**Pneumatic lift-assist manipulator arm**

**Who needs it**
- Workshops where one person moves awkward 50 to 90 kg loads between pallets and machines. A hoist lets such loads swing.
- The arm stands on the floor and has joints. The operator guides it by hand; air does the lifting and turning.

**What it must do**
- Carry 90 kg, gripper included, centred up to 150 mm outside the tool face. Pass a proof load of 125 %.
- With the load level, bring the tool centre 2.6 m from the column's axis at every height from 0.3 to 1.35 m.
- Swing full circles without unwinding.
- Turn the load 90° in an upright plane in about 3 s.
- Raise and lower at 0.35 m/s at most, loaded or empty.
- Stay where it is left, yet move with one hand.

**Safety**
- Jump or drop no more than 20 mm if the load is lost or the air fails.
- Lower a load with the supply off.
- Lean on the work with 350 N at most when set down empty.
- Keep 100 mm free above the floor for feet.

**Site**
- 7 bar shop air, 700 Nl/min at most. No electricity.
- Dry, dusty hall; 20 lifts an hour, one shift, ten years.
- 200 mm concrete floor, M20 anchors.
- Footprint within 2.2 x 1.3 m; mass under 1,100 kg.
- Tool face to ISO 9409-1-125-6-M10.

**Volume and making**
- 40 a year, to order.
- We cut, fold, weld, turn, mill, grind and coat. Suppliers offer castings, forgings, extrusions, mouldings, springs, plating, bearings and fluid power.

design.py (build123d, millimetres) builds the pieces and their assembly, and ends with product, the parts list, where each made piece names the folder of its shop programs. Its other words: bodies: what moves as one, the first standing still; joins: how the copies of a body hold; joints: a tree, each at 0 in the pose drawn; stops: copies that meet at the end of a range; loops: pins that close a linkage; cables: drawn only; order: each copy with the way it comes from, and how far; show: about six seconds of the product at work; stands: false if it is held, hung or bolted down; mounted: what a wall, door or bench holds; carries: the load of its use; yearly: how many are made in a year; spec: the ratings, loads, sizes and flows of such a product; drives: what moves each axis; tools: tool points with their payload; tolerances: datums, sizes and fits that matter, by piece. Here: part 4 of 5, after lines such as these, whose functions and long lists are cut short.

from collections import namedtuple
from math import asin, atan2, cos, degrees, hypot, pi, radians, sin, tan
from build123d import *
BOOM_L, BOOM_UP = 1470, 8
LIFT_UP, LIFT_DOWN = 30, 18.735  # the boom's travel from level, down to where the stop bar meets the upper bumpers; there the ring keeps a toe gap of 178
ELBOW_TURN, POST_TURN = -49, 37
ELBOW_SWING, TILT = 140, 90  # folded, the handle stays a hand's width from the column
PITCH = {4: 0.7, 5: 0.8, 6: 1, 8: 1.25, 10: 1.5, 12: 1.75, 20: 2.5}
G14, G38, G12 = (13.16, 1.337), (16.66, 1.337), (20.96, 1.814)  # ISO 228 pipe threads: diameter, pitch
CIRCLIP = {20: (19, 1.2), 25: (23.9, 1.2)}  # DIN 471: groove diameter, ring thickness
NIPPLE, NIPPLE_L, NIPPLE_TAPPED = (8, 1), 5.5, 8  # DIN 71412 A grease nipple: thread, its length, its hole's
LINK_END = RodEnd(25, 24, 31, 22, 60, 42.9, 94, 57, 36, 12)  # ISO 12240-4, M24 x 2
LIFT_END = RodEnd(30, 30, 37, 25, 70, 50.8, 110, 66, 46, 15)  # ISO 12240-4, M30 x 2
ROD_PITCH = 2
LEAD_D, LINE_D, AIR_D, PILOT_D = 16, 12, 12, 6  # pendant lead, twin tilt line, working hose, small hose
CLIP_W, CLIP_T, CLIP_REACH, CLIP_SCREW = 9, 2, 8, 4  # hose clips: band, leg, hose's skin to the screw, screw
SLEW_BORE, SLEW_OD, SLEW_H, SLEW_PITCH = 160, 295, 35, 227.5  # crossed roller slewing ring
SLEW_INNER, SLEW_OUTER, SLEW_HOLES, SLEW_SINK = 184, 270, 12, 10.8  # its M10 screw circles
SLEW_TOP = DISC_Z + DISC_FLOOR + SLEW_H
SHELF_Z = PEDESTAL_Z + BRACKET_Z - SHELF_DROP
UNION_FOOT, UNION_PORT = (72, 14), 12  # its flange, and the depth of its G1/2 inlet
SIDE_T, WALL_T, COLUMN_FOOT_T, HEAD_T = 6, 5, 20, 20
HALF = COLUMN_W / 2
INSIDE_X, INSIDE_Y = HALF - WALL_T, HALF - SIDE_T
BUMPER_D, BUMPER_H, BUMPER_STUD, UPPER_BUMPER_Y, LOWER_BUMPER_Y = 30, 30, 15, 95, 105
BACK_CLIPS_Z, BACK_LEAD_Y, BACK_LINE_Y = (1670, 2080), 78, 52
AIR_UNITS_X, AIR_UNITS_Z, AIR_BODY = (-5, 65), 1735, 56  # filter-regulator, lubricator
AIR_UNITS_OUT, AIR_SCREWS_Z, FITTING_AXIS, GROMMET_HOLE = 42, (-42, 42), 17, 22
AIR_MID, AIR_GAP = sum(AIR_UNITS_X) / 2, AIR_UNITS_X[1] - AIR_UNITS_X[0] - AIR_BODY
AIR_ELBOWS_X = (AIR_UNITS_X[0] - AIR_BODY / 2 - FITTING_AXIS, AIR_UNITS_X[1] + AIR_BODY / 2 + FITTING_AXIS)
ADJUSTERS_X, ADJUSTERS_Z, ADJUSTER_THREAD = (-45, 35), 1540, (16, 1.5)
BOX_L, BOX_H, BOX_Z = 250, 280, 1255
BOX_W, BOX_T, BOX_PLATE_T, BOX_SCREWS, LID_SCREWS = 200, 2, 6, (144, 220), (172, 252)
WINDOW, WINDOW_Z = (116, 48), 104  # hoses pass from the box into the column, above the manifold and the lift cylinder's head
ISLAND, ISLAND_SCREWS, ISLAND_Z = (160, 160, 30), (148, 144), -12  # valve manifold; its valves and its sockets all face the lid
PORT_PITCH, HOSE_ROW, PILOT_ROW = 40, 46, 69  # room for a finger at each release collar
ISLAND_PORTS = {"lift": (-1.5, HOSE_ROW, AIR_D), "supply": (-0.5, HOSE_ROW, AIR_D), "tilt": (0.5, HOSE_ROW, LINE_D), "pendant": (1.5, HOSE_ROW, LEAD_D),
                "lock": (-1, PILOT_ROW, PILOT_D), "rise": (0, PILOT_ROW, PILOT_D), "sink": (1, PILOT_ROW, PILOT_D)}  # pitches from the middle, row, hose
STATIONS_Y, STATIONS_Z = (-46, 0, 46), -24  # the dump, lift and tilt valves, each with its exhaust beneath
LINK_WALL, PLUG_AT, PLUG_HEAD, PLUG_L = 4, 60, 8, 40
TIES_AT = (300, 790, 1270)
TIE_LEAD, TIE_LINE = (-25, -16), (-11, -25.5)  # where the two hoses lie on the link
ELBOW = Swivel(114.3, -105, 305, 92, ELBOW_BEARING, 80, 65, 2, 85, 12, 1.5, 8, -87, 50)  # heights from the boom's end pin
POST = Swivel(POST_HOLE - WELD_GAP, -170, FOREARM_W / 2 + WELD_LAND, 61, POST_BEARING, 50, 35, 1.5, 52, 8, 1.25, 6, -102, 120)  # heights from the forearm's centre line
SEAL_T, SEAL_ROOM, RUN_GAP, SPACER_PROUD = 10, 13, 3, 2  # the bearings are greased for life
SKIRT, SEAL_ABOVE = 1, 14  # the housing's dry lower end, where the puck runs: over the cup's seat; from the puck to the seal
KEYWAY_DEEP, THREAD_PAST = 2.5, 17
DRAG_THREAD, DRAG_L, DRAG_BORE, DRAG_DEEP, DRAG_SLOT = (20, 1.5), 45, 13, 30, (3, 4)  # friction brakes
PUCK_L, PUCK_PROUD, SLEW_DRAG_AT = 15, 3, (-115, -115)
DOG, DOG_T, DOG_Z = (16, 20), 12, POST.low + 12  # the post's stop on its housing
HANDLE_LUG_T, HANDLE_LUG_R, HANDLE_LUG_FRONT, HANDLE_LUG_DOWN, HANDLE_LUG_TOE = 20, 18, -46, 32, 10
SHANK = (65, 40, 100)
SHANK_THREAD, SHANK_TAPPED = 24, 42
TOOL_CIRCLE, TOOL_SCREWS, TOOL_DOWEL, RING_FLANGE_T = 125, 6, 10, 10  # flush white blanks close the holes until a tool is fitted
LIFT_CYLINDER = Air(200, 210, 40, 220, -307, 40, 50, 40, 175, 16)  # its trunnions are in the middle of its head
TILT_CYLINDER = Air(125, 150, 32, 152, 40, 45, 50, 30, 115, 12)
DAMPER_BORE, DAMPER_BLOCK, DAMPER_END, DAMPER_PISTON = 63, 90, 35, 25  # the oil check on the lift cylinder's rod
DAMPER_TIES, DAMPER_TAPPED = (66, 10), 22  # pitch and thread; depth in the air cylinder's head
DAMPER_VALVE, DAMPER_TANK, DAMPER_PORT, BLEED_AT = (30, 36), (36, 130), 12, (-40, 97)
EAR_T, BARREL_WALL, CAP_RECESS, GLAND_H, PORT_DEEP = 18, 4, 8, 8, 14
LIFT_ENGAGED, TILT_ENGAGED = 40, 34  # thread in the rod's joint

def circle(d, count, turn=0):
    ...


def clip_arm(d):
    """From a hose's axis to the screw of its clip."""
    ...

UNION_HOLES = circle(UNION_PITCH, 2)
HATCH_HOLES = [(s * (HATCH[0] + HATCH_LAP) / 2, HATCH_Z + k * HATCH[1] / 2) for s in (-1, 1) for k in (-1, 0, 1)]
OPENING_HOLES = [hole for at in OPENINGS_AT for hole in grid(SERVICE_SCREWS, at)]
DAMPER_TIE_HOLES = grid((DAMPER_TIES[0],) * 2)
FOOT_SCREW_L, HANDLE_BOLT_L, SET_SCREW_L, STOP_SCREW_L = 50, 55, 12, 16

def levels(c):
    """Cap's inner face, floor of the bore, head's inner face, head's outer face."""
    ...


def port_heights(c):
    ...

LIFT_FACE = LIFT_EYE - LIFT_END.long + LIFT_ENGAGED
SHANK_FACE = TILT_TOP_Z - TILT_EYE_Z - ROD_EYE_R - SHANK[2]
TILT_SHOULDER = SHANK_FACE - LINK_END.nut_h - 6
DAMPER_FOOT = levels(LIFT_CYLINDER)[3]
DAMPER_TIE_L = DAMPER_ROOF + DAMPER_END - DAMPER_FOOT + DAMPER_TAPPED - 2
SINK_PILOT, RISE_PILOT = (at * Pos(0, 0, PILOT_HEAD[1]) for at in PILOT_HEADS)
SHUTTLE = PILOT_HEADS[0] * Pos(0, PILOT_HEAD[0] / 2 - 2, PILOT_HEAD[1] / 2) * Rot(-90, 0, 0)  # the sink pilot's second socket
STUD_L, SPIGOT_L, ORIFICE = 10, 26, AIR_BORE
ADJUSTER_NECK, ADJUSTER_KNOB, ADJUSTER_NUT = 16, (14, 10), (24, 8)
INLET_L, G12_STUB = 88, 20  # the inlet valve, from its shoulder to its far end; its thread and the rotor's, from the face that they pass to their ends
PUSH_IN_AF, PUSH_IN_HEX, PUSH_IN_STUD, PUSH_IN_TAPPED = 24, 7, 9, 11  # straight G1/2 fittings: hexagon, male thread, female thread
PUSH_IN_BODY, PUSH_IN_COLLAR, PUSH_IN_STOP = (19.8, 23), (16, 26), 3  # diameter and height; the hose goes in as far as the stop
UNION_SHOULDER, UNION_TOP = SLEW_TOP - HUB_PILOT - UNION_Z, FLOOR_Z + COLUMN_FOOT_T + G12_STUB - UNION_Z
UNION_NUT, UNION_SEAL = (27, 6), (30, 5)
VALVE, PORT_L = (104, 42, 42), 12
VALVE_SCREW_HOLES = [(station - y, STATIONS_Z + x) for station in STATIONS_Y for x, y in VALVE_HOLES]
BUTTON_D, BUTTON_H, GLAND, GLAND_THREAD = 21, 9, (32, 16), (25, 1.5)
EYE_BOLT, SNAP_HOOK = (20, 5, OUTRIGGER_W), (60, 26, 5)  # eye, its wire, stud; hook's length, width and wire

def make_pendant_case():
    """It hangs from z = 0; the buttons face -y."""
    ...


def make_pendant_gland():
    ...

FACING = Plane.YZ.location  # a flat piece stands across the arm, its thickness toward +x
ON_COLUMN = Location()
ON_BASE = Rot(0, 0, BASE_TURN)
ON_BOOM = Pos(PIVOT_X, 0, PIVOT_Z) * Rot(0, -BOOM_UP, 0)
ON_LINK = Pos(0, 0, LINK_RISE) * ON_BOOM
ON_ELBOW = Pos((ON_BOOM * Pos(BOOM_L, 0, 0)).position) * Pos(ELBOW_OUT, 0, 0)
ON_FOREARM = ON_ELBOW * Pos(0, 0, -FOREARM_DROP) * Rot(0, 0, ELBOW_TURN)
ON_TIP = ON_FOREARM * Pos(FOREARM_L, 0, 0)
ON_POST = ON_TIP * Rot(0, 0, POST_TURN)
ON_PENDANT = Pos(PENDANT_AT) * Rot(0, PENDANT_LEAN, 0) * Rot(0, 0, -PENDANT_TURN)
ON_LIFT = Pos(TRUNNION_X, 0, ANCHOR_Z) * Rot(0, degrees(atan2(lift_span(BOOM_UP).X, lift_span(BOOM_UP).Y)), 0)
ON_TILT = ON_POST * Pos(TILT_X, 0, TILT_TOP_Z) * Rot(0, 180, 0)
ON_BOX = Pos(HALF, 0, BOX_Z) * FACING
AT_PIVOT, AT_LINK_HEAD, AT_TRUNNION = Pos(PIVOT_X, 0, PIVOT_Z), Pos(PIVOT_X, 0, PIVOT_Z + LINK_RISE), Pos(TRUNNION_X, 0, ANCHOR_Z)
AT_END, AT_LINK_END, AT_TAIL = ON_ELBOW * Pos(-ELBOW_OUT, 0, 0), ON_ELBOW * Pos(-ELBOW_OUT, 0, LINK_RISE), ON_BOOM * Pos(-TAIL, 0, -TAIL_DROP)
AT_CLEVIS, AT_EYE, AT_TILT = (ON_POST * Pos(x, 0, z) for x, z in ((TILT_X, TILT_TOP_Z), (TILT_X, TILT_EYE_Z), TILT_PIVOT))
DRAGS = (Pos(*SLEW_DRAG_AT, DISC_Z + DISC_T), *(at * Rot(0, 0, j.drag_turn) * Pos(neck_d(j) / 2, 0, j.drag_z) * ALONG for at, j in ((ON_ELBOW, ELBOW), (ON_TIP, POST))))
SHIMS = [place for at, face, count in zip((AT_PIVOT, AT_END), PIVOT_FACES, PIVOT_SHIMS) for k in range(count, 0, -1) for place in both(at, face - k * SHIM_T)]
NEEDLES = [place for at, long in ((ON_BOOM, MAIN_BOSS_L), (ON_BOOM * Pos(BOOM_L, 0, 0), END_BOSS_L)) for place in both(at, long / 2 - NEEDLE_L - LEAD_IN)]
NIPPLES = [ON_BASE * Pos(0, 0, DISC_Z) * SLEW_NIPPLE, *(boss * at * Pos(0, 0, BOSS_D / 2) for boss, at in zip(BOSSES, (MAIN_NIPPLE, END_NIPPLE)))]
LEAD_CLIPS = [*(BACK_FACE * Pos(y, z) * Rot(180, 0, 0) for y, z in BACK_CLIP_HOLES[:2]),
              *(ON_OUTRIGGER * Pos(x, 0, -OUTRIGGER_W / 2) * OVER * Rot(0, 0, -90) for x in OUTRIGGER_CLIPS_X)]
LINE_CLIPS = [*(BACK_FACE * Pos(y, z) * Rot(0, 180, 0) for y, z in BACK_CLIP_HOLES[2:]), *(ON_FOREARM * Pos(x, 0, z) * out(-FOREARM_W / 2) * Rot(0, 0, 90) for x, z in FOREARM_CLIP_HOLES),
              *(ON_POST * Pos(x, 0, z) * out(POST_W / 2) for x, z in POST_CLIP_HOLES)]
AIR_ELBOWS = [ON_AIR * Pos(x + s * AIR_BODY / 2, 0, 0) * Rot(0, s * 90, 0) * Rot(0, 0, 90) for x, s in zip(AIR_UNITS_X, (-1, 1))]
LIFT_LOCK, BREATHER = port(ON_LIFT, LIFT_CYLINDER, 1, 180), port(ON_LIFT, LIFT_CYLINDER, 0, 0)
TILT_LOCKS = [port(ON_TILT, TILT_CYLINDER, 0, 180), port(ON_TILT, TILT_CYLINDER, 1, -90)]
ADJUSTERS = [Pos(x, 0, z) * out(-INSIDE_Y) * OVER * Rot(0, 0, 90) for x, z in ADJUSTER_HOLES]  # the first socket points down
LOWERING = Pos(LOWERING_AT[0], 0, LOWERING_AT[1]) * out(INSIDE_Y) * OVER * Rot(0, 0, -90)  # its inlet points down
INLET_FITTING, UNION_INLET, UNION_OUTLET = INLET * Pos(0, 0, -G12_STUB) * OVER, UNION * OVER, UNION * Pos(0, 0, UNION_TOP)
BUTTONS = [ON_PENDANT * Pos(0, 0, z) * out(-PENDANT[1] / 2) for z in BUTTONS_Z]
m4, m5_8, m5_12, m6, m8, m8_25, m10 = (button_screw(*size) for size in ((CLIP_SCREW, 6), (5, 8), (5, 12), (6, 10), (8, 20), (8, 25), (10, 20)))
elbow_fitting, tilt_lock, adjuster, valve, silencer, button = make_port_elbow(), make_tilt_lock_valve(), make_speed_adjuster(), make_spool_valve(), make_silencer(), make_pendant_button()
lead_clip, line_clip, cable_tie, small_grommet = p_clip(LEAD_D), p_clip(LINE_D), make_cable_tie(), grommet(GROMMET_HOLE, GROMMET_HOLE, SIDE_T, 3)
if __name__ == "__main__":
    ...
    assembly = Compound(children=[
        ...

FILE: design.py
        *[at * lead_clip for at in LEAD_CLIPS],  # Lead clip
        *[at * line_clip for at in LINE_CLIPS],  # Line clip
        *[at * Pos(0, 0, CLIP_T) * m4 for at in LEAD_CLIPS + LINE_CLIPS],  # Clip screw
        *[ON_LINK * Pos(x, 0, 0) * FACING * cable_tie for x in TIES_AT],  # Cable tie
        ON_PENDANT * make_pendant_case(),  # Pendant case-1
        ON_PENDANT * make_pendant_gland(),  # Pendant gland-1
        *[BUTTONS[k] * button for k in (0, 4)],  # Red button
        *[BUTTONS[k] * button for k in (1, 2)],  # Black button
        BUTTONS[3] * button,  # Green button-1
    ])


# ================================================================ product
def place(frame, *point):
    return [round(v, 3) for v in (frame * Pos(*point or (0, 0, 0))).position]


def way(frame, *vector):
    return [round(v, 5) for v in (Rot(*frame.orientation) * Pos(Vector(*vector).normalized())).position]


def of(name, *numbers):
    return [f"{name}-{k}" for k in numbers or (1,)]


def all_of(name, count):
    return of(name, *range(1, count + 1))


def one(*names):
    return [f"{name}-1" for name in names]


def thread(male, size, start, end, at=(0, 0)):
    return {"male": male, "d": size[0], "pitch": size[1], "from": [*at, start], "to": [*at, end]}


def side_thread(size, start, end):
    return {"male": False, "d": size[0], "pitch": size[1], "from": list(start), "to": list(end)}


def air_port(size, x, y):
    return side_thread(size, *([x * depth, y * depth, 0] for depth in (AIR_BODY / 2, AIR_BODY / 2 - PORT_DEEP)))


WHITE, ZINC, BLACK_STEEL, BRIGHT = "#f0f1f2 paint", "zinc steel", "blackened steel", "ground steel"
S355, DC01, ALLOY = "structural steel S355", "steel DC01", "alloy steel 42CrMo4"


def made(names, material=S355, finish=WHITE, **more):
    return {name: {"folder": name.lower().replace(" ", "_").replace("-", "_"), "material": material, "finish": finish, **more} for name in names.split(", ")}


def bought(names, what, finish=ZINC, material="steel", **more):
    return {name: {"bought": what, "finish": finish, "material": material, **more} for name in names.split(", ")}


def standard(names, what, finish=ZINC):
    return {name: {"bought": what, "finish": finish} for name in names.split(", ")}


def cylinder_pieces(name, c, what, rod_top, rod_thread, head_threads=()):
    ports = [[side_thread(G38, (c.block / 2, 0, z), (c.block / 2 - PORT_DEEP, 0, z))] for z in port_heights(c)]
    return {**bought(f"{name} cylinder cap", what, "#262a3a paint", "aluminium", threads=ports[0]), **bought(f"{name} cylinder head", what, "#262a3a paint", "aluminium", threads=[*ports[1], *head_threads]),
            **bought(f"{name} cylinder barrel", what, "aluminium", "aluminium"), **bought(f"{name} cylinder gland", what, BLACK_STEEL, "bronze"),
            **bought(f"{name} cylinder tie rod", what, BLACK_STEEL), **bought(f"{name} wear band", what, "white plastic", "acetal (POM)"),
            **bought(f"{name} piston seal, {name} cylinder wiper", what, "black rubber", "rubber NBR"),
            **bought(f"{name} piston rod", what, "chrome", "steel rod, aluminium piston", grams=round(c.bore**2 * c.piston * 0.0017 + c.rod**2 * (rod_top - levels(c)[1]) * 0.0062), threads=[rod_thread])}


def rod_end_pieces(name, e, hand, rating, grams):
    what = f"rod end M{e.thread} x 2, male, {hand}-hand, bore {e.bore}, {rating} kN"
    return {**bought(name, what, grams=grams[0], threads=[{**thread(True, (e.thread, ROD_PITCH), -e.long, e.threaded - e.long), "hand": hand}]),
            **bought(f"{name} ball", what, "chrome", "bearing steel", grams=grams[1])}


def swivel_pieces(name, j, number, grams, nut):
    b, size = j.bearing, (j.thread, j.pitch)
    what = f"taper roller bearing {number}, {b.bore} x {b.od} x {b.wide}"
    return {**made(f"{name} housing", threads=[side_thread(DRAG_THREAD, (j.od / 2, 0, j.drag_z), ((b.od + SKIRT) / 2, 0, j.drag_z))]),
            **made(f"{name} spindle", ALLOY, BLACK_STEEL, threads=[thread(True, size, j.high - 2 + 2 * j.pitch, j.high + THREAD_PAST)]), **made(f"{name} spacer", ALLOY, BLACK_STEEL),
            **bought(f"{name} bearing cup", what, BRIGHT, "bearing steel 100Cr6", grams=grams[0]), **bought(f"{name} bearing cone", what, BRIGHT, "bearing steel 100Cr6", grams=grams[1]),
            **bought(f"{name} lip seal", f"rotary shaft seal {j.land} x {b.od} x {SEAL_T}, type A, nbr", "black rubber", "rubber NBR"),
            **bought(f"{name} lock nut", f"bearing lock nut DIN 981 KM{nut}, M{j.thread} x {j.pitch}", BLACK_STEEL, threads=[thread(False, size, 0, j.nut_h)]),
            **bought(f"{name} tab washer", f"tab washer DIN 5406 MB{nut}", BLACK_STEEL)}


SLEWING_RING = "bolted crossed roller bearing 160 x 295 x 35, static 173 kN"
NEEDLE_BEARING = "needle roller bearing NK 40/30 with machined ring, 40 x 50 x 30, static 88 kN"
LIFT_UNIT = ("tie-rod air cylinder {0.bore} bore x {0.stroke} stroke, rod {0.rod}, head trunnions, G3/8, 10 bar, in tandem with a sealed oil check "
             "({1} mm piston, 160 bar, 5.4 l/min flow regulator, an air-piloted stop valve for each way, 110 bar relief, hand bypass)").format(LIFT_CYLINDER, DAMPER_BORE)
TILT_UNIT = "tie-rod air cylinder {0.bore} bore x {0.stroke} stroke, rod {0.rod}, double-acting, clevis cap, G3/8, 10 bar".format(TILT_CYLINDER)
ROTARY_UNION = "rotary air union, one passage DN 12, flanged body with G1/2 port, G1/2 rotor, 10 bar"
TILT_BEARING = "spherical plain bearing GE 20 C, 20 x 35 x 16, maintenance-free"
AIR_UNITS = "air preparation set G3/8: filter-regulator 40 micron with gauge, lubricator, check valve and wall bracket, 10 bar"
PENDANT_UNIT = "pneumatic pendant with a latching stop, a 5/2 up button that feeds the two tilt buttons only at rest, three 3/2 push buttons and strain wire"
UNION_MOUNT = "rubber buffer mount 15 x 15 M4, two studs 10 mm"
HANGER = "M6 eye bolt with captive snap hook 60 x 5, zinc-plated"
G38_STUD, AIR_PORTS = [thread(True, G38, 0, -STUD_L)], [air_port(G38, s, 0) for s in (-1, 1)]
PANEL_NECK, DAMPER_THREAD = [thread(True, ADJUSTER_THREAD, 0, -ADJUSTER_NECK)], (DAMPER_TIES[1], PITCH[DAMPER_TIES[1]])

PIECES = {
    **made("Base", "mild steel S235", "#1d1d22 paint"),
    **made("Foot plate, Pedestal tube, Slew disc, Slew hub, Column near side, Column far side, Column front, Column back, Chin plate, Pivot pad, Stop pad"),
    **made("Column foot", threads=[thread(False, DRAG_THREAD, 0, COLUMN_FOOT_T, SLEW_DRAG_AT)]),
    **made("Head plate, Head cleat, Stop cup, Link lug, Link boss, Trunnion plate, Bumper bar"),
    **made("Boom tube, Boom end plate, Nose plate, Tail plate, Tail boss, Stop bar, Main boss, End boss, Pivot cap, Link tube"),
    **made("Right-hand plug", threads=[thread(False, (LINK_END.thread, ROD_PITCH), 0, PLUG_L)]),
    **made("Left-hand plug", threads=[{**thread(False, (LINK_END.thread, ROD_PITCH), 0, PLUG_L), "hand": "left"}]),
    **made("Rod shank", threads=[thread(False, (SHANK_THREAD, ROD_PITCH), SHANK[2], SHANK[2] - SHANK_TAPPED)]),
    **made("Elbow cheek, Heel bar, Elbow stop pin, Forearm tube, Forearm cap, Forearm hub, Stop sector, Post stop, Outrigger block, Outrigger tube"),
    **made("Post collar, Post tube, Handle lug, Handle tongue, Handle end, Handle tube, Lug pad, Cylinder lug, Knuckle, Rod eye"),
    **made("Tilt lever, Lever boss, Lever tie, Top bar, Brace bar, Ring rim, Ring disc, Ring flange, Ring hub"),
    **made("Union bracket, Box back, Box rim", "mild steel S235"),
    **made("Access cover, Service cover, Pedestal cover, Box shell, Box floor, Box lid", DC01),
    **made("Anchor shim, Head shim, Pivot shim", "galvanised steel DX51D", ZINC), **made("Keeper plate", finish=ZINC),
    **made("Main pin, End pin", "hardened shaft steel", BRIGHT),
    **made("Link pin, Tail pin, Lever pin, Clevis pin", ALLOY, ZINC),
    **made("Drag screw", "free-cutting steel 11SMnPb30", ZINC, threads=[thread(True, DRAG_THREAD, 0, DRAG_L)]),
    **made("Friction puck", "phenolic laminate", "#6b4423 plastic"),
    **made("Drag spring", "spring steel", BLACK_STEEL),
    **swivel_pieces("Elbow", ELBOW, "32914", (170, 310), 13), **swivel_pieces("Post", POST, "32008 X", (90, 180), 7),
    **cylinder_pieces("Lift", LIFT_CYLINDER, LIFT_UNIT, LIFT_FACE, thread(False, (LIFT_END.thread, ROD_PITCH), LIFT_FACE, LIFT_FACE - LIFT_ENGAGED - 6),
                      [thread(False, DAMPER_THREAD, DAMPER_FOOT, DAMPER_FOOT - DAMPER_TAPPED, at) for at in DAMPER_TIE_HOLES]),
    **bought("Lift damper tie rod", LIFT_UNIT, BLACK_STEEL, threads=[thread(True, DAMPER_THREAD, DAMPER_TAPPED + DAMPER_TIES[1] - DAMPER_TIE_L, -DAMPER_TIE_L)]),
    **bought("Lift cylinder trunnion", LIFT_UNIT, BRIGHT), **bought("Lift damper barrel", LIFT_UNIT, "#262a3a paint"),
    **bought("Lift damper valve", LIFT_UNIT, "aluminium", "aluminium"), **bought("Lift damper seal", LIFT_UNIT, "black rubber", "rubber NBR"),
    **cylinder_pieces("Tilt", TILT_CYLINDER, TILT_UNIT, TILT_SHOULDER, thread(True, (SHANK_THREAD, ROD_PITCH), TILT_SHOULDER, SHANK_FACE + TILT_ENGAGED)),
    **rod_end_pieces("Lift rod end", LIFT_END, "right", 88, (790, 290)),
    **rod_end_pieces("Right-hand rod end", LINK_END, "right", 68, (480, 170)), **rod_end_pieces("Left-hand rod end", LINK_END, "left", 68, (480, 170)),
    **bought("Slewing ring outer ring", SLEWING_RING, BRIGHT, "bearing steel", grams=6546),
    **bought("Slewing ring inner ring", SLEWING_RING, BRIGHT, "bearing steel", grams=4854, threads=[thread(False, (10, PITCH[10]), SLEW_H, 0, at) for at in circle(SLEW_INNER, SLEW_HOLES)]),
    **bought("Needle bearing cup", NEEDLE_BEARING, BRIGHT, "bearing steel 100Cr6", grams=95), **bought("Needle bearing cage", NEEDLE_BEARING, BRIGHT, "bearing steel 100Cr6", grams=35),
    **bought("Thrust washer", "bronze thrust washer 40 x 62 x 2", "bronze", "bronze"),
    **bought("Bronze bush", "flanged sintered bush 20 x 26 x 15, flange 32 x 3", "bronze", "sintered bronze"),
    **bought("Tilt bearing ring", TILT_BEARING, BRIGHT, "bearing steel, PTFE liner", grams=35), **bought("Tilt bearing ball", TILT_BEARING, "chrome", "bearing steel", grams=30),
    **bought("Knuckle shim", "shim ring 20 x 28 x 1, steel, DIN 988", BRIGHT),
    **bought("Trunnion bush", "flanged sintered bush 30 x 38 x 20, flange 46 x 4", "bronze", "sintered bronze"),
    **bought("Grease nipple", "grease nipple M8x1, DIN 71412 A, straight", grams=4.4, threads=[thread(True, NIPPLE, 0, -NIPPLE_L)]),
    **bought("Lift bumper", "urethane bumper 30 x 30, 90 Shore A, M8 x 15 stud", "black rubber", "TPU", grams=35, threads=[thread(True, (8, PITCH[8]), 0, -BUMPER_STUD)]),
    **bought("Stop sleeve", "urethane sleeve 60 x 17 for a 24 pin, 95 Shore A", "#d8d8d0 plastic", "TPU"),
    **bought("Stop washer", "countersunk shaft end washer 36 x 4 for M6"), **standard("Stop screw", "ISO10642 M6x16"),
    **bought("Flange blank", "slotted nylon blanking screw M10 x 10", "#f0f1f2 plastic", "PA6", threads=[thread(True, (10, PITCH[10]), 0, -RING_FLANGE_T)]),
    **bought("Dowel blank", "soft flush blanking plug for a 10 mm bore", "#f0f1f2 plastic", "TPE"),
    **bought("Disc spring stack", "stack of 20 disc springs DIN 2093 A, 12.5 x 6.2 x 0.7, in pairs, with two hard washers, 1200 N", BLACK_STEEL, "spring steel 51CrV4"),
    **bought("Light disc spring stack", "stack of 20 disc springs DIN 2093 A, 12.5 x 6.2 x 0.7, singly, with two hard washers, 590 N", BLACK_STEEL, "spring steel 51CrV4"),
    **bought("Union mount plate", UNION_MOUNT, grams=2.9, threads=[thread(True, (4, PITCH[4]), 0, -STUD_L)]), **bought("Union mount rubber", UNION_MOUNT, "black rubber", "rubber NR", grams=2.4),
    **bought("Foot screw", "countersunk socket screw DIN 7991 M20 x 50, 10.9", WHITE, threads=[thread(True, (20, PITCH[20]), -10, -FOOT_SCREW_L)]),
    **standard("Outer ring screw", "ISO4762 M10x35", BLACK_STEEL), **standard("Inner ring screw", "ISO4762 M10x60", BLACK_STEEL), **standard("Anchor screw", "ISO4762 M12x25"),
    **standard("Manifold screw", "ISO4762 M5x35"), **standard("Valve screw", "ISO4762 M5x50"), **standard("Lid screw, Cover screw, Pedestal cover screw", "ISO7380 M5x8"),
    **standard("Clip screw", "ISO7380 M4x6"), **standard("Air unit screw", "ISO7380 M6x10"), **standard("Box screw", "ISO7380 M5x12"),
    **standard("Cap screw, Keeper screw, Bumper bar screw", "ISO7380 M8x20", BLACK_STEEL), **standard("Bracket screw", "ISO7380 M8x25", BLACK_STEEL),
    **standard("Head screw", "ISO7380 M10x20"), **standard("Head dowel", "ISO2338 12x20", BRIGHT),
    **standard("Outrigger set screw", "ISO4026 M8x12", BLACK_STEEL),
    **standard("Handle bolt", "ISO4017 M10x55"), **standard("Handle nut", "ISO7040 M10"), **standard("Handle washer", "ISO7089 M10"),
    **standard("Bracket nut", "ISO7040 M8"), **standard("Mount nut", "ISO10511 M4"),
    **standard("Jam nut", "ISO4035 M24x2"), **standard("Drag nut", "ISO4035 M20x1.5"), **standard("Adjuster nut", "ISO4035 M16x1.5"),
    **bought("Left-hand jam nut", "thin nut M24 x 2, left-hand", threads=[{**thread(False, (LINK_END.thread, ROD_PITCH), 0, LINK_END.nut_h), "hand": "left"}]),
    **bought("Lift jam nut", "thin nut M30 x 2", threads=[thread(False, (LIFT_END.thread, ROD_PITCH), 0, LIFT_END.nut_h)]),
    **bought("Union nut", "hex lock nut G1/2", "brass", "brass", threads=[thread(False, G12, 0, UNION_NUT[1])]),
    **{name: {"bought": f"shaft circlip DIN 471 {d} x {CIRCLIP[d][1]}", "finish": BLACK_STEEL, "material": "spring steel", "flexible": True}
       for name, d in (("Tilt circlip", 20), ("Link circlip", 25))},
    **bought("Air inlet valve", "lockable exhausting slide valve G1/2 with coupler plug, 10 bar", "dark grey paint", "aluminium", grams=210, threads=[thread(True, G12, 0, -G12_STUB)]),
    **bought("Male hose fitting", "push-in pneumatic fitting G1/2, 12 mm tube, straight, 10 bar", "nickel", "brass", grams=65, threads=[thread(True, G12, 0, -PUSH_IN_STUD)]),
    **bought("Female hose fitting", "female push-in connector G1/2 with face seal, for 12 mm tube, 10 bar", "nickel", "brass", grams=60, threads=[thread(False, G12, -PUSH_IN_TAPPED, 0)]),
    **bought("Rotary union body", ROTARY_UNION, "brass", "brass", grams=1080, threads=[thread(False, G12, 0, UNION_PORT), *(thread(False, (4, PITCH[4]), 0, 12, at) for at in UNION_HOLES)]),
    **bought("Rotary union seal", ROTARY_UNION, "black rubber", "rubber NBR", grams=2),
    **bought("Rotary union rotor", ROTARY_UNION, BRIGHT, grams=380, threads=[thread(True, G12, UNION_SHOULDER, UNION_TOP)]),
    **bought("Filter regulator", AIR_UNITS, "#15151c paint", "aluminium", grams=450, threads=[*AIR_PORTS, air_port(G14, 0, -1)]),
    **bought("Lubricator", AIR_UNITS, "#15151c paint", "aluminium", grams=300, threads=AIR_PORTS),
    **bought("Air unit bracket", AIR_UNITS, "#15151c paint", "aluminium", grams=90,
             threads=[{**side_thread(G38, (s * AIR_GAP / 2, 0, 0), (s * (AIR_GAP / 2 + STUD_L), 0, 0)), "male": True} for s in (-1, 1)]),
    **bought("Pressure gauge", AIR_UNITS, "white paint", grams=90, threads=[thread(True, G14, AIR_BODY / 2, AIR_BODY / 2 - STUD_L)]), **bought("Gauge pointer", AIR_UNITS, "black paint", "brass", grams=1),
    **bought("Port elbow", "all-brass banjo fitting G3/8 for 12 mm tube, 10 bar", "nickel", "brass", grams=45, threads=G38_STUD),
    **bought("Lift lock valve", "pilot-operated check valve G3/8, 12 mm tube, 10 bar", "nickel", "brass", grams=110, threads=G38_STUD),
    **bought("Tilt lock valve", "pilot-operated check valve with meter-out throttle, manual bleed and tee inlet G3/8, 6 mm tube, 10 bar", "nickel", "brass", grams=110, threads=G38_STUD),
    **bought("Speed adjuster", "in-line one-way flow control valve, panel neck M16 x 1.5, 12 mm tube, 10 bar", "nickel", "brass", grams=120, threads=PANEL_NECK),
    **bought("Lowering valve", "3/2 push-button valve, normally shut, panel neck M16 x 1.5, 6 mm tube, 10 bar", "nickel", "brass", grams=90, threads=PANEL_NECK),
    **bought("Balance valve", "adjustable back-pressure valve G1/4 with silencer, 1 to 6 bar", "brass", "brass", grams=140, threads=[thread(True, G14, 0, -STUD_L)]),
    **bought("Breather", "flat breather plug G3/8 with mesh", "brass", "brass", grams=15, threads=G38_STUD),
    **bought("Valve manifold", "three-station valve manifold G1/4 with push-in ports, 10 bar", "aluminium", "aluminium", grams=1500,
             threads=[side_thread(G14, (x, -ISLAND[1] / 2, ISLAND[2] / 2), (x, PORT_DEEP - ISLAND[1] / 2, ISLAND[2] / 2)) for x in STATIONS_Y]
             + [thread(False, (5, PITCH[5]), ISLAND[2], ISLAND[2] - 12, at) for at in VALVE_SCREW_HOLES]),
    **bought("Dump valve", "air-piloted 3/2 sub-base valve, normally exhausting, 10 bar", "grey paint", "aluminium", grams=320),
    **bought("Lift valve", "air-piloted 3/3 sub-base valve, closed centre, 10 bar", "grey paint", "aluminium", grams=320),
    **bought("Tilt valve", "air-piloted 5/3 sub-base valve, exhaust centre, 10 bar", "grey paint", "aluminium", grams=320),
    **bought("Silencer", "sintered bronze silencer G1/4", "bronze", "sintered bronze", grams=18, threads=[thread(True, G14, 0, -STUD_L)]),
    **bought("Pendant case", PENDANT_UNIT, "#e8e8ec plastic", "ABS", grams=650, threads=[thread(False, GLAND_THREAD, 0, -STUD_L)]),
    **bought("Pendant gland", PENDANT_UNIT, "black plastic", "PA6", grams=20, threads=[thread(True, GLAND_THREAD, 0, -STUD_L)]), **bought("Black button", PENDANT_UNIT, "black plastic", "ABS", grams=10),
    **bought("Red button", PENDANT_UNIT, "#b01e32 plastic", "ABS", grams=10), **bought("Green button", PENDANT_UNIT, "#17513c plastic", "ABS", grams=10),
    **bought("Lead clip", "plastic-dipped steel hose clip for 16 mm, M4", "black rubber", grams=8), **bought("Line clip", "plastic-dipped steel hose clip for 12 mm, M4", "black rubber", grams=6),
    **bought("Cable tie", "cable tie 7.6 x 250, nylon, 530 N", "white plastic", "PA6", flexible=True),
    **bought("Grommet", "rubber grommet for a 22 mm hole, 6 mm panel", "grey rubber", "rubber"), **bought("Slot grommet", "oblong rubber grommet 65 x 130, 5 mm panel", "black rubber", "rubber"),
    **bought("Window grommet", "oblong rubber grommet 48 x 116, 11 mm panel", "black rubber", "rubber"),
    **bought("Outrigger plug", "soft ribbed tube plug 35 x 35", "white plastic", "TPE"), **bought("Post plug", "soft ribbed tube plug 80 x 80", "white plastic", "TPE"),
    **bought("Bar plug", "soft ribbed tube plug 60 x 60", "white plastic", "TPE"), **bought("Handle plug", "soft ribbed tube plug dia. 38", "white plastic", "TPE"),
    **bought("Eye bolt", HANGER, threads=[thread(True, (6, PITCH[6]), 0, -EYE_BOLT[2])]), **bought("Snap hook", HANGER),
}


def cylinder_body(name):
    return one(*(f"{name} cylinder {part}" for part in ("cap", "barrel", "head", "gland", "wiper"))) + all_of(f"{name} cylinder tie rod", 4)


def drag(k):
    return [f"Friction puck-{k}", one("Drag spring", "Disc spring stack", "Light disc spring stack")[k - 1], f"Drag screw-{k}", f"Drag nut-{k}"]


def turning(name):
    return all_of(f"{name} bearing cone", 2) + all_of(f"{name} spacer", 2) + one(f"{name} spindle", f"{name} tab washer", f"{name} lock nut")


def standing(name):
    return all_of(f"{name} bearing cup", 2) + all_of(f"{name} lip seal", 2) + one(f"{name} housing")


LIFT_BARREL = cylinder_body("Lift") + one("Lift damper barrel", "Lift damper valve") + all_of("Lift damper tie rod", 4) + all_of("Lift cylinder trunnion", 2) + of("Lift cylinder wiper", 2)
LIFT_PISTON = one("Lift piston rod", "Lift piston seal", "Lift wear band", "Lift damper seal")
COVER_SCREWS = all_of("Cover screw", len(HATCH_HOLES + OPENING_HOLES))
AIR_SET = one("Filter regulator", "Lubricator", "Air unit bracket", "Pressure gauge", "Gauge pointer")
VALVES = one("Valve manifold", "Dump valve", "Lift valve", "Tilt valve")
PENDANT_PARTS = one("Pendant case", "Pendant gland", "Green button") + all_of("Red button", 2) + all_of("Black button", 2)
BODIES = {
    "pedestal": one("Base"),
    "column": one("Slew hub", "Column foot", "Column near side", "Column far side", "Column front", "Column back", "Chin plate", "Access cover", "Head plate", "Lowering valve", "Balance valve",
                  "Slewing ring inner ring", "Rotary union rotor", "Union nut", "Main pin", "Link pin", "Link circlip", "Right-hand rod end ball", "Box back", "Box shell", "Box floor", "Box rim", "Box lid", "Slot grommet")
    + one("Bumper bar", "Window grommet") + of("Female hose fitting", 2) + of("Pivot shim", 1, 2, 3, 4, 7, 8)
    + [c for name in ("Pivot pad", "Stop pad", "Stop cup", "Head cleat", "Head shim", "Head dowel", "Link lug", "Link boss", "Trunnion plate", "Trunnion bush", "Needle bearing cage", "Thrust washer", "Pivot cap",
                      "Service cover", "Air unit screw", "Grommet", "Speed adjuster", "Silencer", "Anchor shim", "Port elbow", "Lead clip", "Line clip", "Bumper bar screw") for c in all_of(name, 2)]
    + [c for name in ("Head screw", "Lift bumper", "Cap screw", "Box screw", "Lid screw", "Manifold screw") for c in all_of(name, 4)]
    + all_of("Inner ring screw", SLEW_HOLES) + COVER_SCREWS + all_of("Valve screw", 6) + all_of("Anchor screw", 8) + all_of("Adjuster nut", 3)
    + of("Clip screw", 1, 2, 5, 6) + drag(1) + AIR_SET + VALVES,
    "lift barrel": LIFT_BARREL + one("Lift lock valve", "Breather"),
    "lift rod": LIFT_PISTON + one("Lift jam nut", "Lift rod end"),

    "boom": one("Boom tube", "Stop bar", "Main boss", "End boss", "Tail pin", "Keeper plate", "Lift rod end ball") + all_of("Needle bearing cup", 4) + all_of("Keeper screw", 2) + of("Grease nipple", 2, 3)
    + [c for name in ("Boom end plate", "Nose plate", "Tail plate", "Tail boss") for c in all_of(name, 2)],
    "upper link": one("Link tube", "Right-hand plug", "Left-hand plug", "Right-hand rod end", "Left-hand rod end", "Jam nut", "Left-hand jam nut") + all_of("Cable tie", 3),
    "elbow": standing("Elbow") + all_of("Elbow cheek", 2) + one("Heel bar", "Elbow stop pin", "Stop sleeve", "Stop washer", "Stop screw", "End pin", "Left-hand rod end ball") + drag(2) + of("Link pin", 2) + of("Link circlip", 2)
    + [c for name in ("Link boss", "Needle bearing cage", "Thrust washer", "Pivot cap") for c in of(name, 3, 4)] + of("Cap screw", 5, 6, 7, 8) + of("Pivot shim", 5, 6, 9, 10),
    "forearm": turning("Elbow") + standing("Post") + drag(3) + all_of("Forearm cap", 2) + of("Lead clip", 3, 4) + of("Line clip", 3, 4) + of("Clip screw", 3, 4, 7, 8)
    + one("Forearm tube", "Forearm hub", "Stop sector", "Post stop", "Outrigger block", "Outrigger tube", "Outrigger set screw", "Outrigger plug", "Eye bolt", "Snap hook"),
    "post": turning("Post") + all_of("Handle washer", 4) + all_of("Handle bolt", 2) + all_of("Handle nut", 2)
    + all_of("Bronze bush", 4) + of("Line clip", 5, 6) + of("Clip screw", 9, 10)
    + one("Post collar", "Post tube", "Post plug", "Handle lug", "Handle tongue", "Handle end", "Handle tube", "Handle plug", "Lug pad", "Cylinder lug", "Knuckle"),
    "tilt barrel": cylinder_body("Tilt") + all_of("Tilt lock valve", 2) + one("Clevis pin") + of("Tilt circlip", 3),
    "tilt rod": one("Tilt piston rod", "Tilt piston seal", "Tilt wear band", "Rod shank", "Rod eye", "Tilt bearing ring") + of("Jam nut", 2),
    "tool": one("Lever tie", "Top bar", "Bar plug", "Brace bar", "Ring rim", "Ring hub", "Ring disc", "Ring flange", "Dowel blank", "Tilt bearing ball") + all_of("Flange blank", TOOL_SCREWS)
    + [c for name in ("Tilt lever", "Lever boss", "Lever pin", "Tilt circlip", "Knuckle shim") for c in all_of(name, 2)],
    "pendant": PENDANT_PARTS,
}


def joined(kind, first, *others):
    return [[first, other, kind] for group in others for other in ([group] if isinstance(group, str) else group)]


def in_pairs(kind, firsts, seconds):
    return [[a, b, kind] for a, b in zip(firsts, seconds)]


SIDES = one("Column near side", "Column far side")
JOINS = [  # all welds are MAG, made before the coat; screws without a lock nut go in with medium thread lock
    *joined("weld", "Pedestal tube-1", "Foot plate-1", "Slew disc-1"),
    *joined("weld", "Column foot-1", "Slew hub-1", SIDES, "Column front-1", "Column back-1"),
    *joined("weld", "Column front-1", SIDES, "Chin plate-1"), *joined("weld", "Column back-1", SIDES), *joined("weld", "Chin plate-1", SIDES),
    *in_pairs("weld", SIDES * 2, all_of("Pivot pad", 2) + all_of("Stop pad", 2)),
    *joined("weld", "Head plate-1", all_of("Head cleat", 2), all_of("Link lug", 2), all_of("Stop cup", 2)),
    *in_pairs("weld", all_of("Link lug", 2) + all_of("Elbow cheek", 2), all_of("Link boss", 4)),
    *joined("weld", "Boom tube-1", all_of("Boom end plate", 2), all_of("Tail plate", 2), "Main boss-1"),
    *joined("weld", "Boom end plate-2", all_of("Nose plate", 2)), *joined("weld", "End boss-1", all_of("Nose plate", 2)),
    *joined("weld", "Stop bar-1", all_of("Tail plate", 2)), *joined("weld", "Main boss-1", all_of("Tail plate", 2)), *in_pairs("weld", all_of("Tail plate", 2), all_of("Tail boss", 2)),
    *joined("weld", "Link tube-1", "Right-hand plug-1", "Left-hand plug-1"),
    *joined("weld", "Elbow housing-1", all_of("Elbow cheek", 2)), *joined("weld", "Heel bar-1", all_of("Elbow cheek", 2), "Elbow stop pin-1"),
    *joined("weld", "Forearm tube-1", all_of("Forearm cap", 2), "Forearm hub-1", "Stop sector-1", "Post housing-1"), *joined("weld", "Post housing-1", "Post stop-1"),
    *joined("weld", "Outrigger block-1", "Outrigger tube-1"), *joined("weld", "Handle end-1", "Handle tube-1", "Handle tongue-1"), *joined("weld", "Rod shank-1", "Rod eye-1"),
    *joined("weld", "Post tube-1", "Post collar-1", "Lug pad-1", "Knuckle-1"), *joined("weld", "Lug pad-1", "Cylinder lug-1"), *joined("weld", "Post collar-1", "Handle lug-1"),
    *joined("weld", "Lever tie-1", all_of("Tilt lever", 2)), *in_pairs("weld", all_of("Tilt lever", 2), all_of("Lever boss", 2)), *joined("weld", "Tilt lever-1", "Top bar-1", "Brace bar-1"),
    *joined("weld", "Ring rim-1", "Top bar-1", "Brace bar-1", "Ring disc-1", "Ring flange-1"), *joined("weld", "Ring hub-1", "Ring disc-1", "Ring flange-1"),
    *(j for plate in one("Box back", "Box rim") for j in joined("weld", plate, "Box shell-1", "Box floor-1")), *joined("weld", "Box shell-1", "Box floor-1"),
    *joined("press", "Main boss-1", of("Needle bearing cup", 1, 2)), *joined("press", "End boss-1", of("Needle bearing cup", 3, 4)),
    *(j for name in ("Elbow", "Post") for j in joined("press", f"{name} housing-1", all_of(f"{name} bearing cup", 2), all_of(f"{name} lip seal", 2))),
    *joined("press", "Forearm hub-1", "Elbow spindle-1"), *joined("press", "Post collar-1", "Post spindle-1"), *joined("press", "Elbow stop pin-1", "Stop sleeve-1"),
    *in_pairs("press", of("Knuckle", 1, 1) + of("Cylinder lug", 1, 1), all_of("Bronze bush", 4)), *joined("press", "Rod eye-1", "Tilt bearing ring-1"), *joined("press", "Ring flange-1", "Dowel blank-1"),
    *in_pairs("press", one("Outrigger tube", "Post tube", "Top bar", "Handle tube"), one("Outrigger plug", "Post plug", "Bar plug", "Handle plug")),
    *joined("tie", "Link tube-1", all_of("Cable tie", 3)), *joined("linked", "Eye bolt-1", "Snap hook-1"),
    *in_pairs("press", all_of("Trunnion plate", 2) + all_of("Head cleat", 2), all_of("Trunnion bush", 2) + all_of("Head dowel", 2)),
    *in_pairs("press", one("Lift cylinder head", "Tilt cylinder head", "Lift damper barrel", "Pressure gauge"), one("Lift cylinder gland", "Tilt cylinder gland", "Lift damper valve", "Gauge pointer")),
    *joined("press", "Pendant case-1", PENDANT_PARTS[2:]),
]

ACROSS, UP = [0, -1, 0], [0, 0, 1]
TOOL_AXIS = way(ON_POST, 0, -1, 0)
LIFT_RANGE = [-LIFT_DOWN - BOOM_UP, LIFT_UP - BOOM_UP]
LUG_CORNER = (HANDLE_LUG_FRONT, HANDLE_LUG_T / 2)
POST_SWING = round(180 - degrees(atan2(LUG_CORNER[1], -LUG_CORNER[0]) + asin(DOG_T / 2 / hypot(*LUG_CORNER))), 1)
ELBOW_RANGE, POST_RANGE = [s * ELBOW_SWING - ELBOW_TURN for s in (-1, 1)], [s * POST_SWING - POST_TURN for s in (-1, 1)]
JOINTS = [
    {"name": "slew", "type": "hinge", "on": "pedestal", "moves": "column", "at": [0, 0, SLEW_TOP - SLEW_H / 2], "axis": UP, "holds_by": ["Friction puck-1", "Slew disc-1"]},
    {"name": "lift", "type": "hinge", "on": "column", "moves": "boom", "at": place(AT_PIVOT), "axis": ACROSS, "range": LIFT_RANGE},
    {"name": "boom end", "type": "hinge", "on": "boom", "moves": "elbow", "at": place(AT_END), "axis": ACROSS},
    {"name": "link pivot", "type": "hinge", "on": "column", "moves": "upper link", "at": place(AT_LINK_HEAD), "axis": ACROSS},
    {"name": "lift clevis", "type": "hinge", "on": "column", "moves": "lift barrel", "at": place(AT_TRUNNION), "axis": ACROSS},
    {"name": "lift stroke", "type": "slide", "on": "lift barrel", "moves": "lift rod", "at": place(ON_LIFT, 0, 0, levels(LIFT_CYLINDER)[3]), "axis": way(ON_LIFT, 0, 0, 1)},
    {"name": "elbow", "type": "hinge", "on": "elbow", "moves": "forearm", "at": place(ON_ELBOW), "axis": UP, "range": ELBOW_RANGE, "holds_by": ["Friction puck-2", "Forearm hub-1"]},
    {"name": "post", "type": "hinge", "on": "forearm", "moves": "post", "at": place(ON_TIP), "axis": UP, "range": POST_RANGE, "holds_by": ["Friction puck-3", "Post collar-1"]},
    {"name": "tilt", "type": "hinge", "on": "post", "moves": "tool", "at": place(AT_TILT), "axis": TOOL_AXIS, "range": [0, TILT]},
    {"name": "tilt clevis", "type": "hinge", "on": "post", "moves": "tilt barrel", "at": place(AT_CLEVIS), "axis": TOOL_AXIS},
    {"name": "tilt stroke", "type": "slide", "on": "tilt barrel", "moves": "tilt rod", "at": place(ON_TILT, 0, 0, levels(TILT_CYLINDER)[3]), "axis": way(ON_TILT, 0, 0, 1)},
    {"name": "pendant", "type": "ball", "on": "forearm", "moves": "pendant", "at": place(ON_PENDANT, 0, 0, 2 * GLAND[1]), "axis": way(ON_PENDANT, 0, 0, 1), "range": [-30, 30], "slack": True, "holds_by": "hand"},
]


def hose(d, *points):
    """Points are (body, frame, place[, direction]); without a direction the hose heads from the point before to the next."""
    spots = [Vector(place(p[1], *p[2])) for p in points]
    heading = lambda k: (spots[min(k + 1, len(spots) - 1)] - spots[k]).normalized() + (spots[k] - spots[max(k - 1, 0)]).normalized()
    return {"d": d, "finish": "black rubber", "through": [[p[0], list(spots[k]), way(p[1], *p[3]) if len(p) > 3 else way(ON_COLUMN, *heading(k))] for k, p in enumerate(points)]}


def inside(*point, to=None):
    return ("column", ON_COLUMN, point, to) if to else ("column", ON_COLUMN, point)


def boxed(name, y, z):
    """From the manifold's socket toward the lid, round a loop, and back through the window at that place."""
    k, row, d = ISLAND_PORTS[name]
    start, end, bend = Vector(k * PORT_PITCH, row + ISLAND_Z), Vector(y, z - BOX_Z), 3.5 * d
    middle, across, front = (start + end) / 2, (end - start).normalized(), BOX_PLATE_T + ISLAND[2] + PORT_L
    loop = [(middle - across * bend, front + 2 * bend, RISE), (middle, front + 3 * bend, tuple(across)), (middle + across * bend, front + 2 * bend, FALL)]
    return [("column", ON_BOX, (at.X, at.Y, high), to) for at, high, to in ((start, front - 6, RISE), *loop, (end, BOX_PLATE_T, FALL), (end, -WALL_T, FALL))]


def backward(points):
    return [(*point[:3], tuple(-v for v in point[3])) for point in reversed(points)]


def pushed_in(body, fitting, sense):
    return [(body, fitting, (0, 0, z), (0, 0, sense)) for z in (PUSH_IN_STOP, PUSH_IN_COLLAR[1])[::sense]]


def piloted(at):
    return "lift barrel", ON_LIFT * at, (0, 0, PORT_L - 6), FALL


def socket(body, fitting, turn, sense):
    return body, fitting * Rot(0, 0, turn), (SPIGOT_L - 6, 0, FITTING_AXIS), (sense, 0, 0)


def clipped(body, clip, d, sense):
    return body, clip, (-clip_arm(d), 0, d / 2 + CLIP_T), (0, sense, 0)


def tied(k, at):
    return "upper link", ON_LINK, (TIES_AT[k], *at), (1, 0, 0)


NEAR, FAR, FORE, AFT, RISE, FALL = (0, -1, 0), (0, 1, 0), (1, 0, 0), (-1, 0, 0), (0, 0, 1), (0, 0, -1)
HOSE_BEND = 3 * AIR_D
WALL_HOSE_Y, ADJUSTER_HOSE_Y = -HALF - 3 + HOSE_BEND, FITTING_AXIS - INSIDE_Y
TILT_VALVE_X = TILT_CYLINDER.block / 2 + FITTING_AXIS
LEAD_DROP = [(1915, -275, 2370), (1945, -440, 2000), (1940, -520, 1770), (2040, -610, 1490), (2005, -640, 1310)]  # the lead hangs in front of the forearm
HOSES_Z, PILOTS_Z = BOX_Z + WINDOW_Z + 7, BOX_Z + WINDOW_Z - 12  # in the window
# Air is the only supply: 7 bar shop air at the lockable inlet valve, about 580 Nl/min while lifting. There are no electrics.
# Inlet > rotary union > filter-regulator > lubricator > dump valve > lift and tilt valves, in 12 x 9 hose; every hose ends in a push-in socket.
# Lift valve > rear adjuster (meters in: up) > front adjuster (meters out: down) > lock valve > rod side. The rated load rises on 5.6 bar.
# The cap side only breathes: the arm sinks by its weight and is never driven down. The down button also pilots the lock valve open.
# The lift valve exhausts through the balance valve, set to 2.5 bar: set down, the empty arm (3.1 bar) leans on the work with 300 N at most.
# The oil check holds the boom to 12 degrees a second each way, whatever the load, and is its brake. Its two stop valves are sprung shut:
# the up button pilots the one that lets the boom rise, the down button the one that lets it sink. With neither pressed the boom stands on oil,
# whatever the air does: a rated load that is lost or comes on makes 31 bar (5.7 kN) and gives about 3 mm at the tool; with no air at all, 80 bar.
# With the air off or the stop latched, the lowering button leads the rod side's own air to the sink pilot's shuttle, which has a 1 mm bleed:
# it sets a load down at 30 mm/s and empties the cylinder. The hand bypass, behind the lower service cover, frees the boom both ways without air.
# Tilt valve > twin line > two lock valves with throttles; each one's tee pilots the other. The valve's centre vents both lines, so that both lock.
# The up button feeds the two tilt buttons while it is at rest and vents them when it is pressed, so that lifting and tilting never draw air at once.
# The stop button feeds the up and down buttons and the dump valve's pilot: when it is latched, all three lock valves and both stop valves close.
CABLES = [
    hose(AIR_D, *pushed_in("pedestal", INLET_FITTING, 1), ("pedestal", ON_BASE, (0, 0, SHELF_Z - 155), RISE), *pushed_in("pedestal", UNION_INLET, -1)),
    hose(AIR_D, *pushed_in("column", UNION_OUTLET, 1), inside(-120, ADJUSTER_HOSE_Y, 900, to=RISE), inside(-120, ADJUSTER_HOSE_Y, 1480, to=RISE),
         inside(AIR_ELBOWS_X[0], WALL_HOSE_Y, AIR_UNITS_Z - HOSE_BEND, to=RISE), inside(AIR_ELBOWS_X[0], WALL_HOSE_Y - HOSE_BEND, AIR_UNITS_Z, to=NEAR), socket("column", AIR_ELBOWS[0], 0, -1)),
    hose(AIR_D, socket("column", AIR_ELBOWS[1], 0, 1), inside(AIR_ELBOWS_X[1], WALL_HOSE_Y - HOSE_BEND, AIR_UNITS_Z, to=FAR), inside(AIR_ELBOWS_X[1], WALL_HOSE_Y, AIR_UNITS_Z - HOSE_BEND, to=FALL),
         inside(105, -24, 1406, to=FALL), *backward(boxed("supply", -22, HOSES_Z))),
    hose(AIR_D, *boxed("lift", -42, HOSES_Z), inside(35, -92, 1385), inside(-45, ADJUSTER_HOSE_Y, 1480, to=RISE), socket("column", ADJUSTERS[0], 0, -1)),
    hose(AIR_D, socket("column", ADJUSTERS[0], 180, 1), inside(sum(ADJUSTERS_X) / 2, ADJUSTER_HOSE_Y, ADJUSTERS_Z + 66, to=FORE), socket("column", ADJUSTERS[1], 180, -1)),
    hose(AIR_D, socket("column", ADJUSTERS[1], 0, 1), inside(68, -52, 1435), inside(95, -2, 1355, to=FALL), socket("lift barrel", LIFT_LOCK, 0, -1)),
    hose(PILOT_D, *boxed("lock", -26, PILOTS_Z), inside(123, -34, 1323, to=FALL), inside(120, -40, 1268, to=FALL), inside(113, -21, 1246, to=(-0.3, 1, 0)), socket("lift barrel", LIFT_LOCK, 180, -1)),
    hose(PILOT_D, *boxed("rise", -6, PILOTS_Z), inside(123, -6, 1369, to=RISE), inside(110, -2, 1520, to=RISE), piloted(RISE_PILOT)),
    hose(PILOT_D, *boxed("sink", 6, PILOTS_Z), inside(123, 6, 1369, to=RISE), inside(116, 10, 1555, to=RISE), piloted(SINK_PILOT)),
    hose(PILOT_D, ("lift barrel", ON_LIFT, (*BLEED_AT, DAMPER_FOOT + PORT_L - 6), RISE), socket("column", LOWERING, 0, -1)),
    hose(PILOT_D, socket("column", LOWERING, 180, 1), inside(-20, 105, 1603, to=(1, -0.5, 0)), piloted(SHUTTLE)),
    hose(LEAD_D, *boxed("pendant", 40, HOSES_Z), inside(40, 82, 1388, to=AFT), inside(-60, 80, 1388, to=AFT), inside(-128, BACK_LEAD_Y, 1425), inside(-176, BACK_LEAD_Y, 1540),
         clipped("column", LEAD_CLIPS[0], LEAD_D, -1), clipped("column", LEAD_CLIPS[1], LEAD_D, -1),
         inside(-162, BACK_LEAD_Y - 6, 2165, to=RISE), inside(-75, 10, 2250), inside(20, -80, 2258), inside(160, -92, 2252), tied(0, TIE_LEAD), ("upper link", ON_LINK, (540, -29, -30)), tied(1, TIE_LEAD),
         ("upper link", ON_LINK, (1030, -29, -24)), tied(2, TIE_LEAD), ("elbow", ON_ELBOW, (-145, -139, 169)), ("elbow", ON_ELBOW, (0, -197, 126)), ("elbow", ON_ELBOW, (82, -101, 150)),  # a loop for the elbow's swing
         ("elbow", ON_ELBOW, (56, -64, 284), (0, -0.4, 1)), *(clipped("forearm", clip, LEAD_D, 1) for clip in LEAD_CLIPS[2:]), *(("forearm", ON_COLUMN, point) for point in LEAD_DROP), ("pendant", ON_PENDANT, (0, 0, GLAND[1]), FALL)),
    hose(LINE_D, *boxed("tilt", 21, HOSES_Z), inside(40, 60, 1388, to=AFT), inside(-60, 60, 1388, to=AFT), inside(-128, BACK_LINE_Y, 1425), inside(-172, BACK_LINE_Y, 1540),
         clipped("column", LINE_CLIPS[0], LINE_D, 1), clipped("column", LINE_CLIPS[1], LINE_D, 1),
         inside(-158, BACK_LINE_Y - 6, 2160, to=RISE), inside(-80, -10, 2235), inside(20, -88, 2240), inside(160, -92, 2234), tied(0, TIE_LINE), ("upper link", ON_LINK, (540, -14, -44)), tied(1, TIE_LINE),
         ("upper link", ON_LINK, (1030, -14, -40)), tied(2, TIE_LINE), ("elbow", ON_ELBOW, (-135, -80, 145)), ("elbow", ON_ELBOW, (-35, -160, 90)), ("elbow", ON_ELBOW, (5, -260, -10), (0, -0.4, -1)),  # it bows out from the cheek, with length for the elbow's swing
         ("forearm", ON_ELBOW, (-80, -240, -200), (0, 0.5, -1)), ("forearm", ON_ELBOW, (-5, -165, -285), FORE), clipped("forearm", LINE_CLIPS[2], LINE_D, -1), clipped("forearm", LINE_CLIPS[3], LINE_D, -1),
         ("forearm", ON_FOREARM, (1124, -68, 34), (1, 0, 0)), ("forearm", ON_FOREARM, (1235, -68, -5)), ("forearm", ON_FOREARM, (1288, 25, -105)), ("post", ON_POST, (42, 64, -222)),
         clipped("post", LINE_CLIPS[4], LINE_D, 1), clipped("post", LINE_CLIPS[5], LINE_D, 1)),
    hose(PILOT_D, clipped("post", LINE_CLIPS[5], LINE_D, 1), ("post", ON_POST, (-50, 98, -515)), ("post", ON_POST, (-185, 98, -522)), ("post", ON_POST, (-226, 38, -474), NEAR), socket("tilt barrel", TILT_LOCKS[0], 180, -1)),
    hose(PILOT_D, clipped("post", LINE_CLIPS[5], LINE_D, 1), ("post", ON_POST, (-70, 105, -695)), ("post", ON_POST, (-200, 100, -735)), socket("tilt barrel", TILT_LOCKS[1], 180, -1)),
    hose(PILOT_D, socket("tilt barrel", TILT_LOCKS[0], 0, 1), ("tilt barrel", ON_TILT, (TILT_VALVE_X + 15, 0, 170), RISE), socket("tilt barrel", TILT_LOCKS[1], 90, -1)),
    hose(PILOT_D, socket("tilt barrel", TILT_LOCKS[1], 0, 1), *(("tilt barrel", ON_TILT, (TILT_VALVE_X + 10, -54, z), FALL) for z in (245, 95)), socket("tilt barrel", TILT_LOCKS[0], 90, -1)),
]


def put(copies, direction=None, travel=0, frame=ON_COLUMN, **more):
    step = {"put": [copies] if isinstance(copies, str) else copies, **more}
    return {**step, "from": way(frame, *direction), "travel": travel} if direction else step


def group(name, *steps):
    return {"group": name, "steps": list(steps)}


def sides(name, near, far, travel, frame=ON_COLUMN):
    return [put(of(name, *near), NEAR, travel, frame), put(of(name, *far), FAR, travel, frame)]


def pinned(pin, clip, frame=ON_COLUMN):
    return [put(pin, NEAR, 230, frame), put(clip, FAR, 15, frame)]


def capped(pin, k):
    return [put(pin, NEAR, 330), *sides("Pivot shim", [len(SHIMS) + k], [len(SHIMS) + k + 1], 20), *sides("Pivot cap", [k], [k + 1], 20), *sides("Cap screw", [2 * k - 1, 2 * k], [2 * k + 1, 2 * k + 2], 30)]


def bearing(name, k):
    return [f"{name} bearing cup-{k}", f"{name} bearing cone-{k}"]


def lined(name):
    """On the bench, as in a wheel hub: the lower cup is pressed in, its cone is laid in it, and the seal shuts it in."""
    return [put(bearing(name, 1), FALL, 140), put(f"{name} lip seal-1", FALL, 110)]


def hung(name, link):
    """The spindle slides up through the lower cone; then comes all that holds it from above."""
    return [put(link, FALL, 560), put(bearing(name, 2), RISE, 140), put(f"{name} spacer-2", RISE, 120),
            put(f"{name} lip seal-2", RISE, 120), put(f"{name} tab washer-1", RISE, 100), put(f"{name} lock nut-1", RISE, 100)]


def braked(k, **way_in):
    at, (puck_k, spring_k, screw_k, nut_k) = DRAGS[k - 1], drag(k)
    way_in = way_in or {"direction": RISE, "travel": 55, "frame": at}
    return [group(f"drag {k}", put(screw_k), put(spring_k, FALL, 40, at), put(puck_k, FALL, 30, at)), put(f"@drag {k}", **way_in), put(nut_k, **way_in)]


def clipped_on(name, places, first_screw):
    return [step for k, at in enumerate(places) for step in (put(f"{name}-{k + 1}", RISE, 30, at), put(f"Clip screw-{first_screw + k}", RISE, 20, at))]


def cheek_group(name, plate, boss, direction):
    return group(name, put(plate), put(boss, direction, 50))


ORDER = [
    group("union", put(one("Rotary union body", "Rotary union seal", "Rotary union rotor")), put("Male hose fitting-1", FALL, 20), *(put(of("Union mount plate", k, k + 2) + of("Union mount rubber", k), FALL, 20) for k in (1, 2)),
          put("Union bracket-1", FALL, 80), put(all_of("Mount nut", 2), FALL, 20)),
    group("pedestal", put("Foot plate-1"), put("Pedestal tube-1", RISE, 30), put("Slew disc-1", RISE, 30),
          put("@union", path=[place(ON_BASE, 0, 20, 0), [0, 0, -560]]), put(all_of("Bracket screw", 2), NEAR, 30, ON_BASE), put(all_of("Bracket nut", 2), path=[place(ON_BASE, 0, 75, 0), [0, 0, 220]]),
          put("Air inlet valve-1", NEAR, 40, ON_BASE), put("Female hose fitting-1", path=[place(ON_BASE, 0, 50, 0), [0, 0, -90]]), put("Pedestal cover-1", FAR, 20, ON_BASE), put(all_of("Pedestal cover screw", 4), FAR, 20, ON_BASE)),
    put("Base-1"), put("@pedestal", RISE, 50), *(put(of("Foot screw", k, k + 1), path=[[0, 0, 60], place(ON_BASE, x, 0, 0)]) for k, x in ((1, -150), (3, 150))),
    put(one("Slewing ring outer ring", "Slewing ring inner ring"), RISE, 100), put(all_of("Outer ring screw", SLEW_HOLES), RISE, 50), put("Grease nipple-1", RISE, 15, NIPPLES[0]),
    group("far side", put("Column far side-1"), put(of("Pivot pad", 2) + of("Stop pad", 2), NEAR, 40)),
    group("near side", put("Column near side-1"), put(one("Pivot pad", "Stop pad"), FAR, 40)),
    group("column", put("Column foot-1"), put("Slew hub-1", FALL, 50), put("@far side", FAR, 50), put("Column back-1", AFT, 30), put("Column front-1", FORE, 100), put("Chin plate-1", FORE, 90), put("@near side", NEAR, 50)),
    put("@column", RISE, 80), put(all_of("Inner ring screw", SLEW_HOLES), RISE, 1700), put("Union nut-1", RISE, 1700), put("Female hose fitting-2", RISE, 1700),
    *braked(1, path=[[0, 0, 200], [60, 0, 0], [0, 320, 0]]),  # through the hatch
    *(group(name, put(f"Trunnion plate-{k}"), put(f"Trunnion bush-{k}", inward, 25)) for name, k, inward in (("near trunnion", 1, FAR), ("far trunnion", 2, NEAR))),
    group("lift cylinder", put(LIFT_BARREL + LIFT_PISTON), put(one("Lift lock valve", "Breather"), FORE, 20, ON_LIFT), put("Lift jam nut-1", RISE, 20, ON_LIFT),
          put(one("Lift rod end", "Lift rod end ball"), RISE, 70, ON_LIFT), put("@near trunnion", NEAR, 35), put("@far trunnion", FAR, 35)),
    put("@lift cylinder", path=[[0, 0, 430], [13, 0, 0], [0, 0, 158], [-13, 0, 0], [0, 0, 620]]),  # with its hoses plugged in; past the stop pads and the pivot pads
    *(put(f"Anchor shim-{k}", path=[[0, 0, -440], [0, across, 0]]) for k, across in ((1, 320), (2, 30))), *sides("Anchor screw", [1, 3, 5, 7], [2, 4, 6, 8], 35),
    put(all_of("Speed adjuster", 2), path=[[0, 45, 0], [0, 0, 650]]), put(all_of("Adjuster nut", 2), NEAR, 30),
    put("Lowering valve-1", path=[[0, -45, 0], [0, 0, 690]]), put("Adjuster nut-3", FAR, 30),
    group("lower stop", put("Bumper bar-1"), put(all_of("Lift bumper", 2), RISE, 20)), put("@lower stop", RISE, 380), put(all_of("Bumper bar screw", 2), AFT, 30),
    cheek_group("near tail", "Tail plate-1", "Tail boss-1", FAR), cheek_group("far tail", "Tail plate-2", "Tail boss-2", NEAR),
    group("boom", put("Boom tube-1"), put("Boom end plate-1", AFT, 20, ON_BOOM), put("Boom end plate-2", FORE, 20, ON_BOOM), put("Main boss-1", NEAR, 200), put("@near tail", NEAR, 130), put("@far tail", FAR, 130),
          put("Stop bar-1", AFT, 50, ON_BOOM), put(all_of("Nose plate", 2), FORE, 20, ON_BOOM), put("End boss-1", NEAR, 130),
          *(put([f"Needle bearing cup-{k}", f"Needle bearing cage-{k}"], RISE, 45, at) for k, at in enumerate(NEEDLES, 1)), *(put(f"Grease nipple-{k + 1}", RISE, 15, NIPPLES[k]) for k in (1, 2))),
    put("@boom", RISE, 450), put(all_of("Thrust washer", 2), RISE, 230), *(put(of("Pivot shim", k, k + 1), RISE, 230) for k in (1, 3)), *capped("Main pin-1", 1),
    put("Tail pin-1", FAR, 230), put("Keeper plate-1", path=[place(Rot(0, -BOOM_UP, 0), 0, 0, 6), [0, 100, 0]]), put(all_of("Keeper screw", 2), FAR, 110),  # through the upper opening
    cheek_group("near lug", "Link lug-1", "Link boss-1", FAR), cheek_group("far lug", "Link lug-2", "Link boss-2", NEAR),
    group("head", put("Head plate-1"), put(all_of("Head cleat", 2), FALL, 20), put("@near lug", RISE, 30), put("@far lug", RISE, 90), put(all_of("Stop cup", 2), FALL, 20), put(of("Lift bumper", 3, 4), FALL, 50)),
    put("@head", RISE, 60), put(all_of("Head shim", 2), FORE, 300), *sides("Head screw", [1, 3], [2, 4], 35), *sides("Head dowel", [1], [2], 30),
    cheek_group("near cheek", "Elbow cheek-1", "Link boss-3", FAR), cheek_group("far cheek", "Elbow cheek-2", "Link boss-4", NEAR),
    group("elbow", put("Elbow housing-1"), put("@near cheek", NEAR, 60), put("@far cheek", FAR, 60), put("Heel bar-1", AFT, 80), put("Elbow stop pin-1", FALL, 20),
          put("Stop sleeve-1", FALL, 25), put("Stop washer-1", FALL, 20), put("Stop screw-1", FALL, 25), *lined("Elbow")),
    put("@elbow", FORE, 130), *(put(rings, path=[[0, 0, 125], [-130, 0, 0]]) for rings in (of("Thrust washer", 3, 4), of("Pivot shim", 5, 6))), *capped("End pin-1", 3),
    group("link", put("Link tube-1"), put("Right-hand plug-1", AFT, 50, ON_LINK), put("Left-hand plug-1", FORE, 50, ON_LINK), put("Jam nut-1", AFT, 20, ON_LINK), put("Left-hand jam nut-1", FORE, 20, ON_LINK),
          put(one("Right-hand rod end", "Right-hand rod end ball"), AFT, 60, ON_LINK), put(one("Left-hand rod end", "Left-hand rod end ball"), FORE, 60, ON_LINK)),
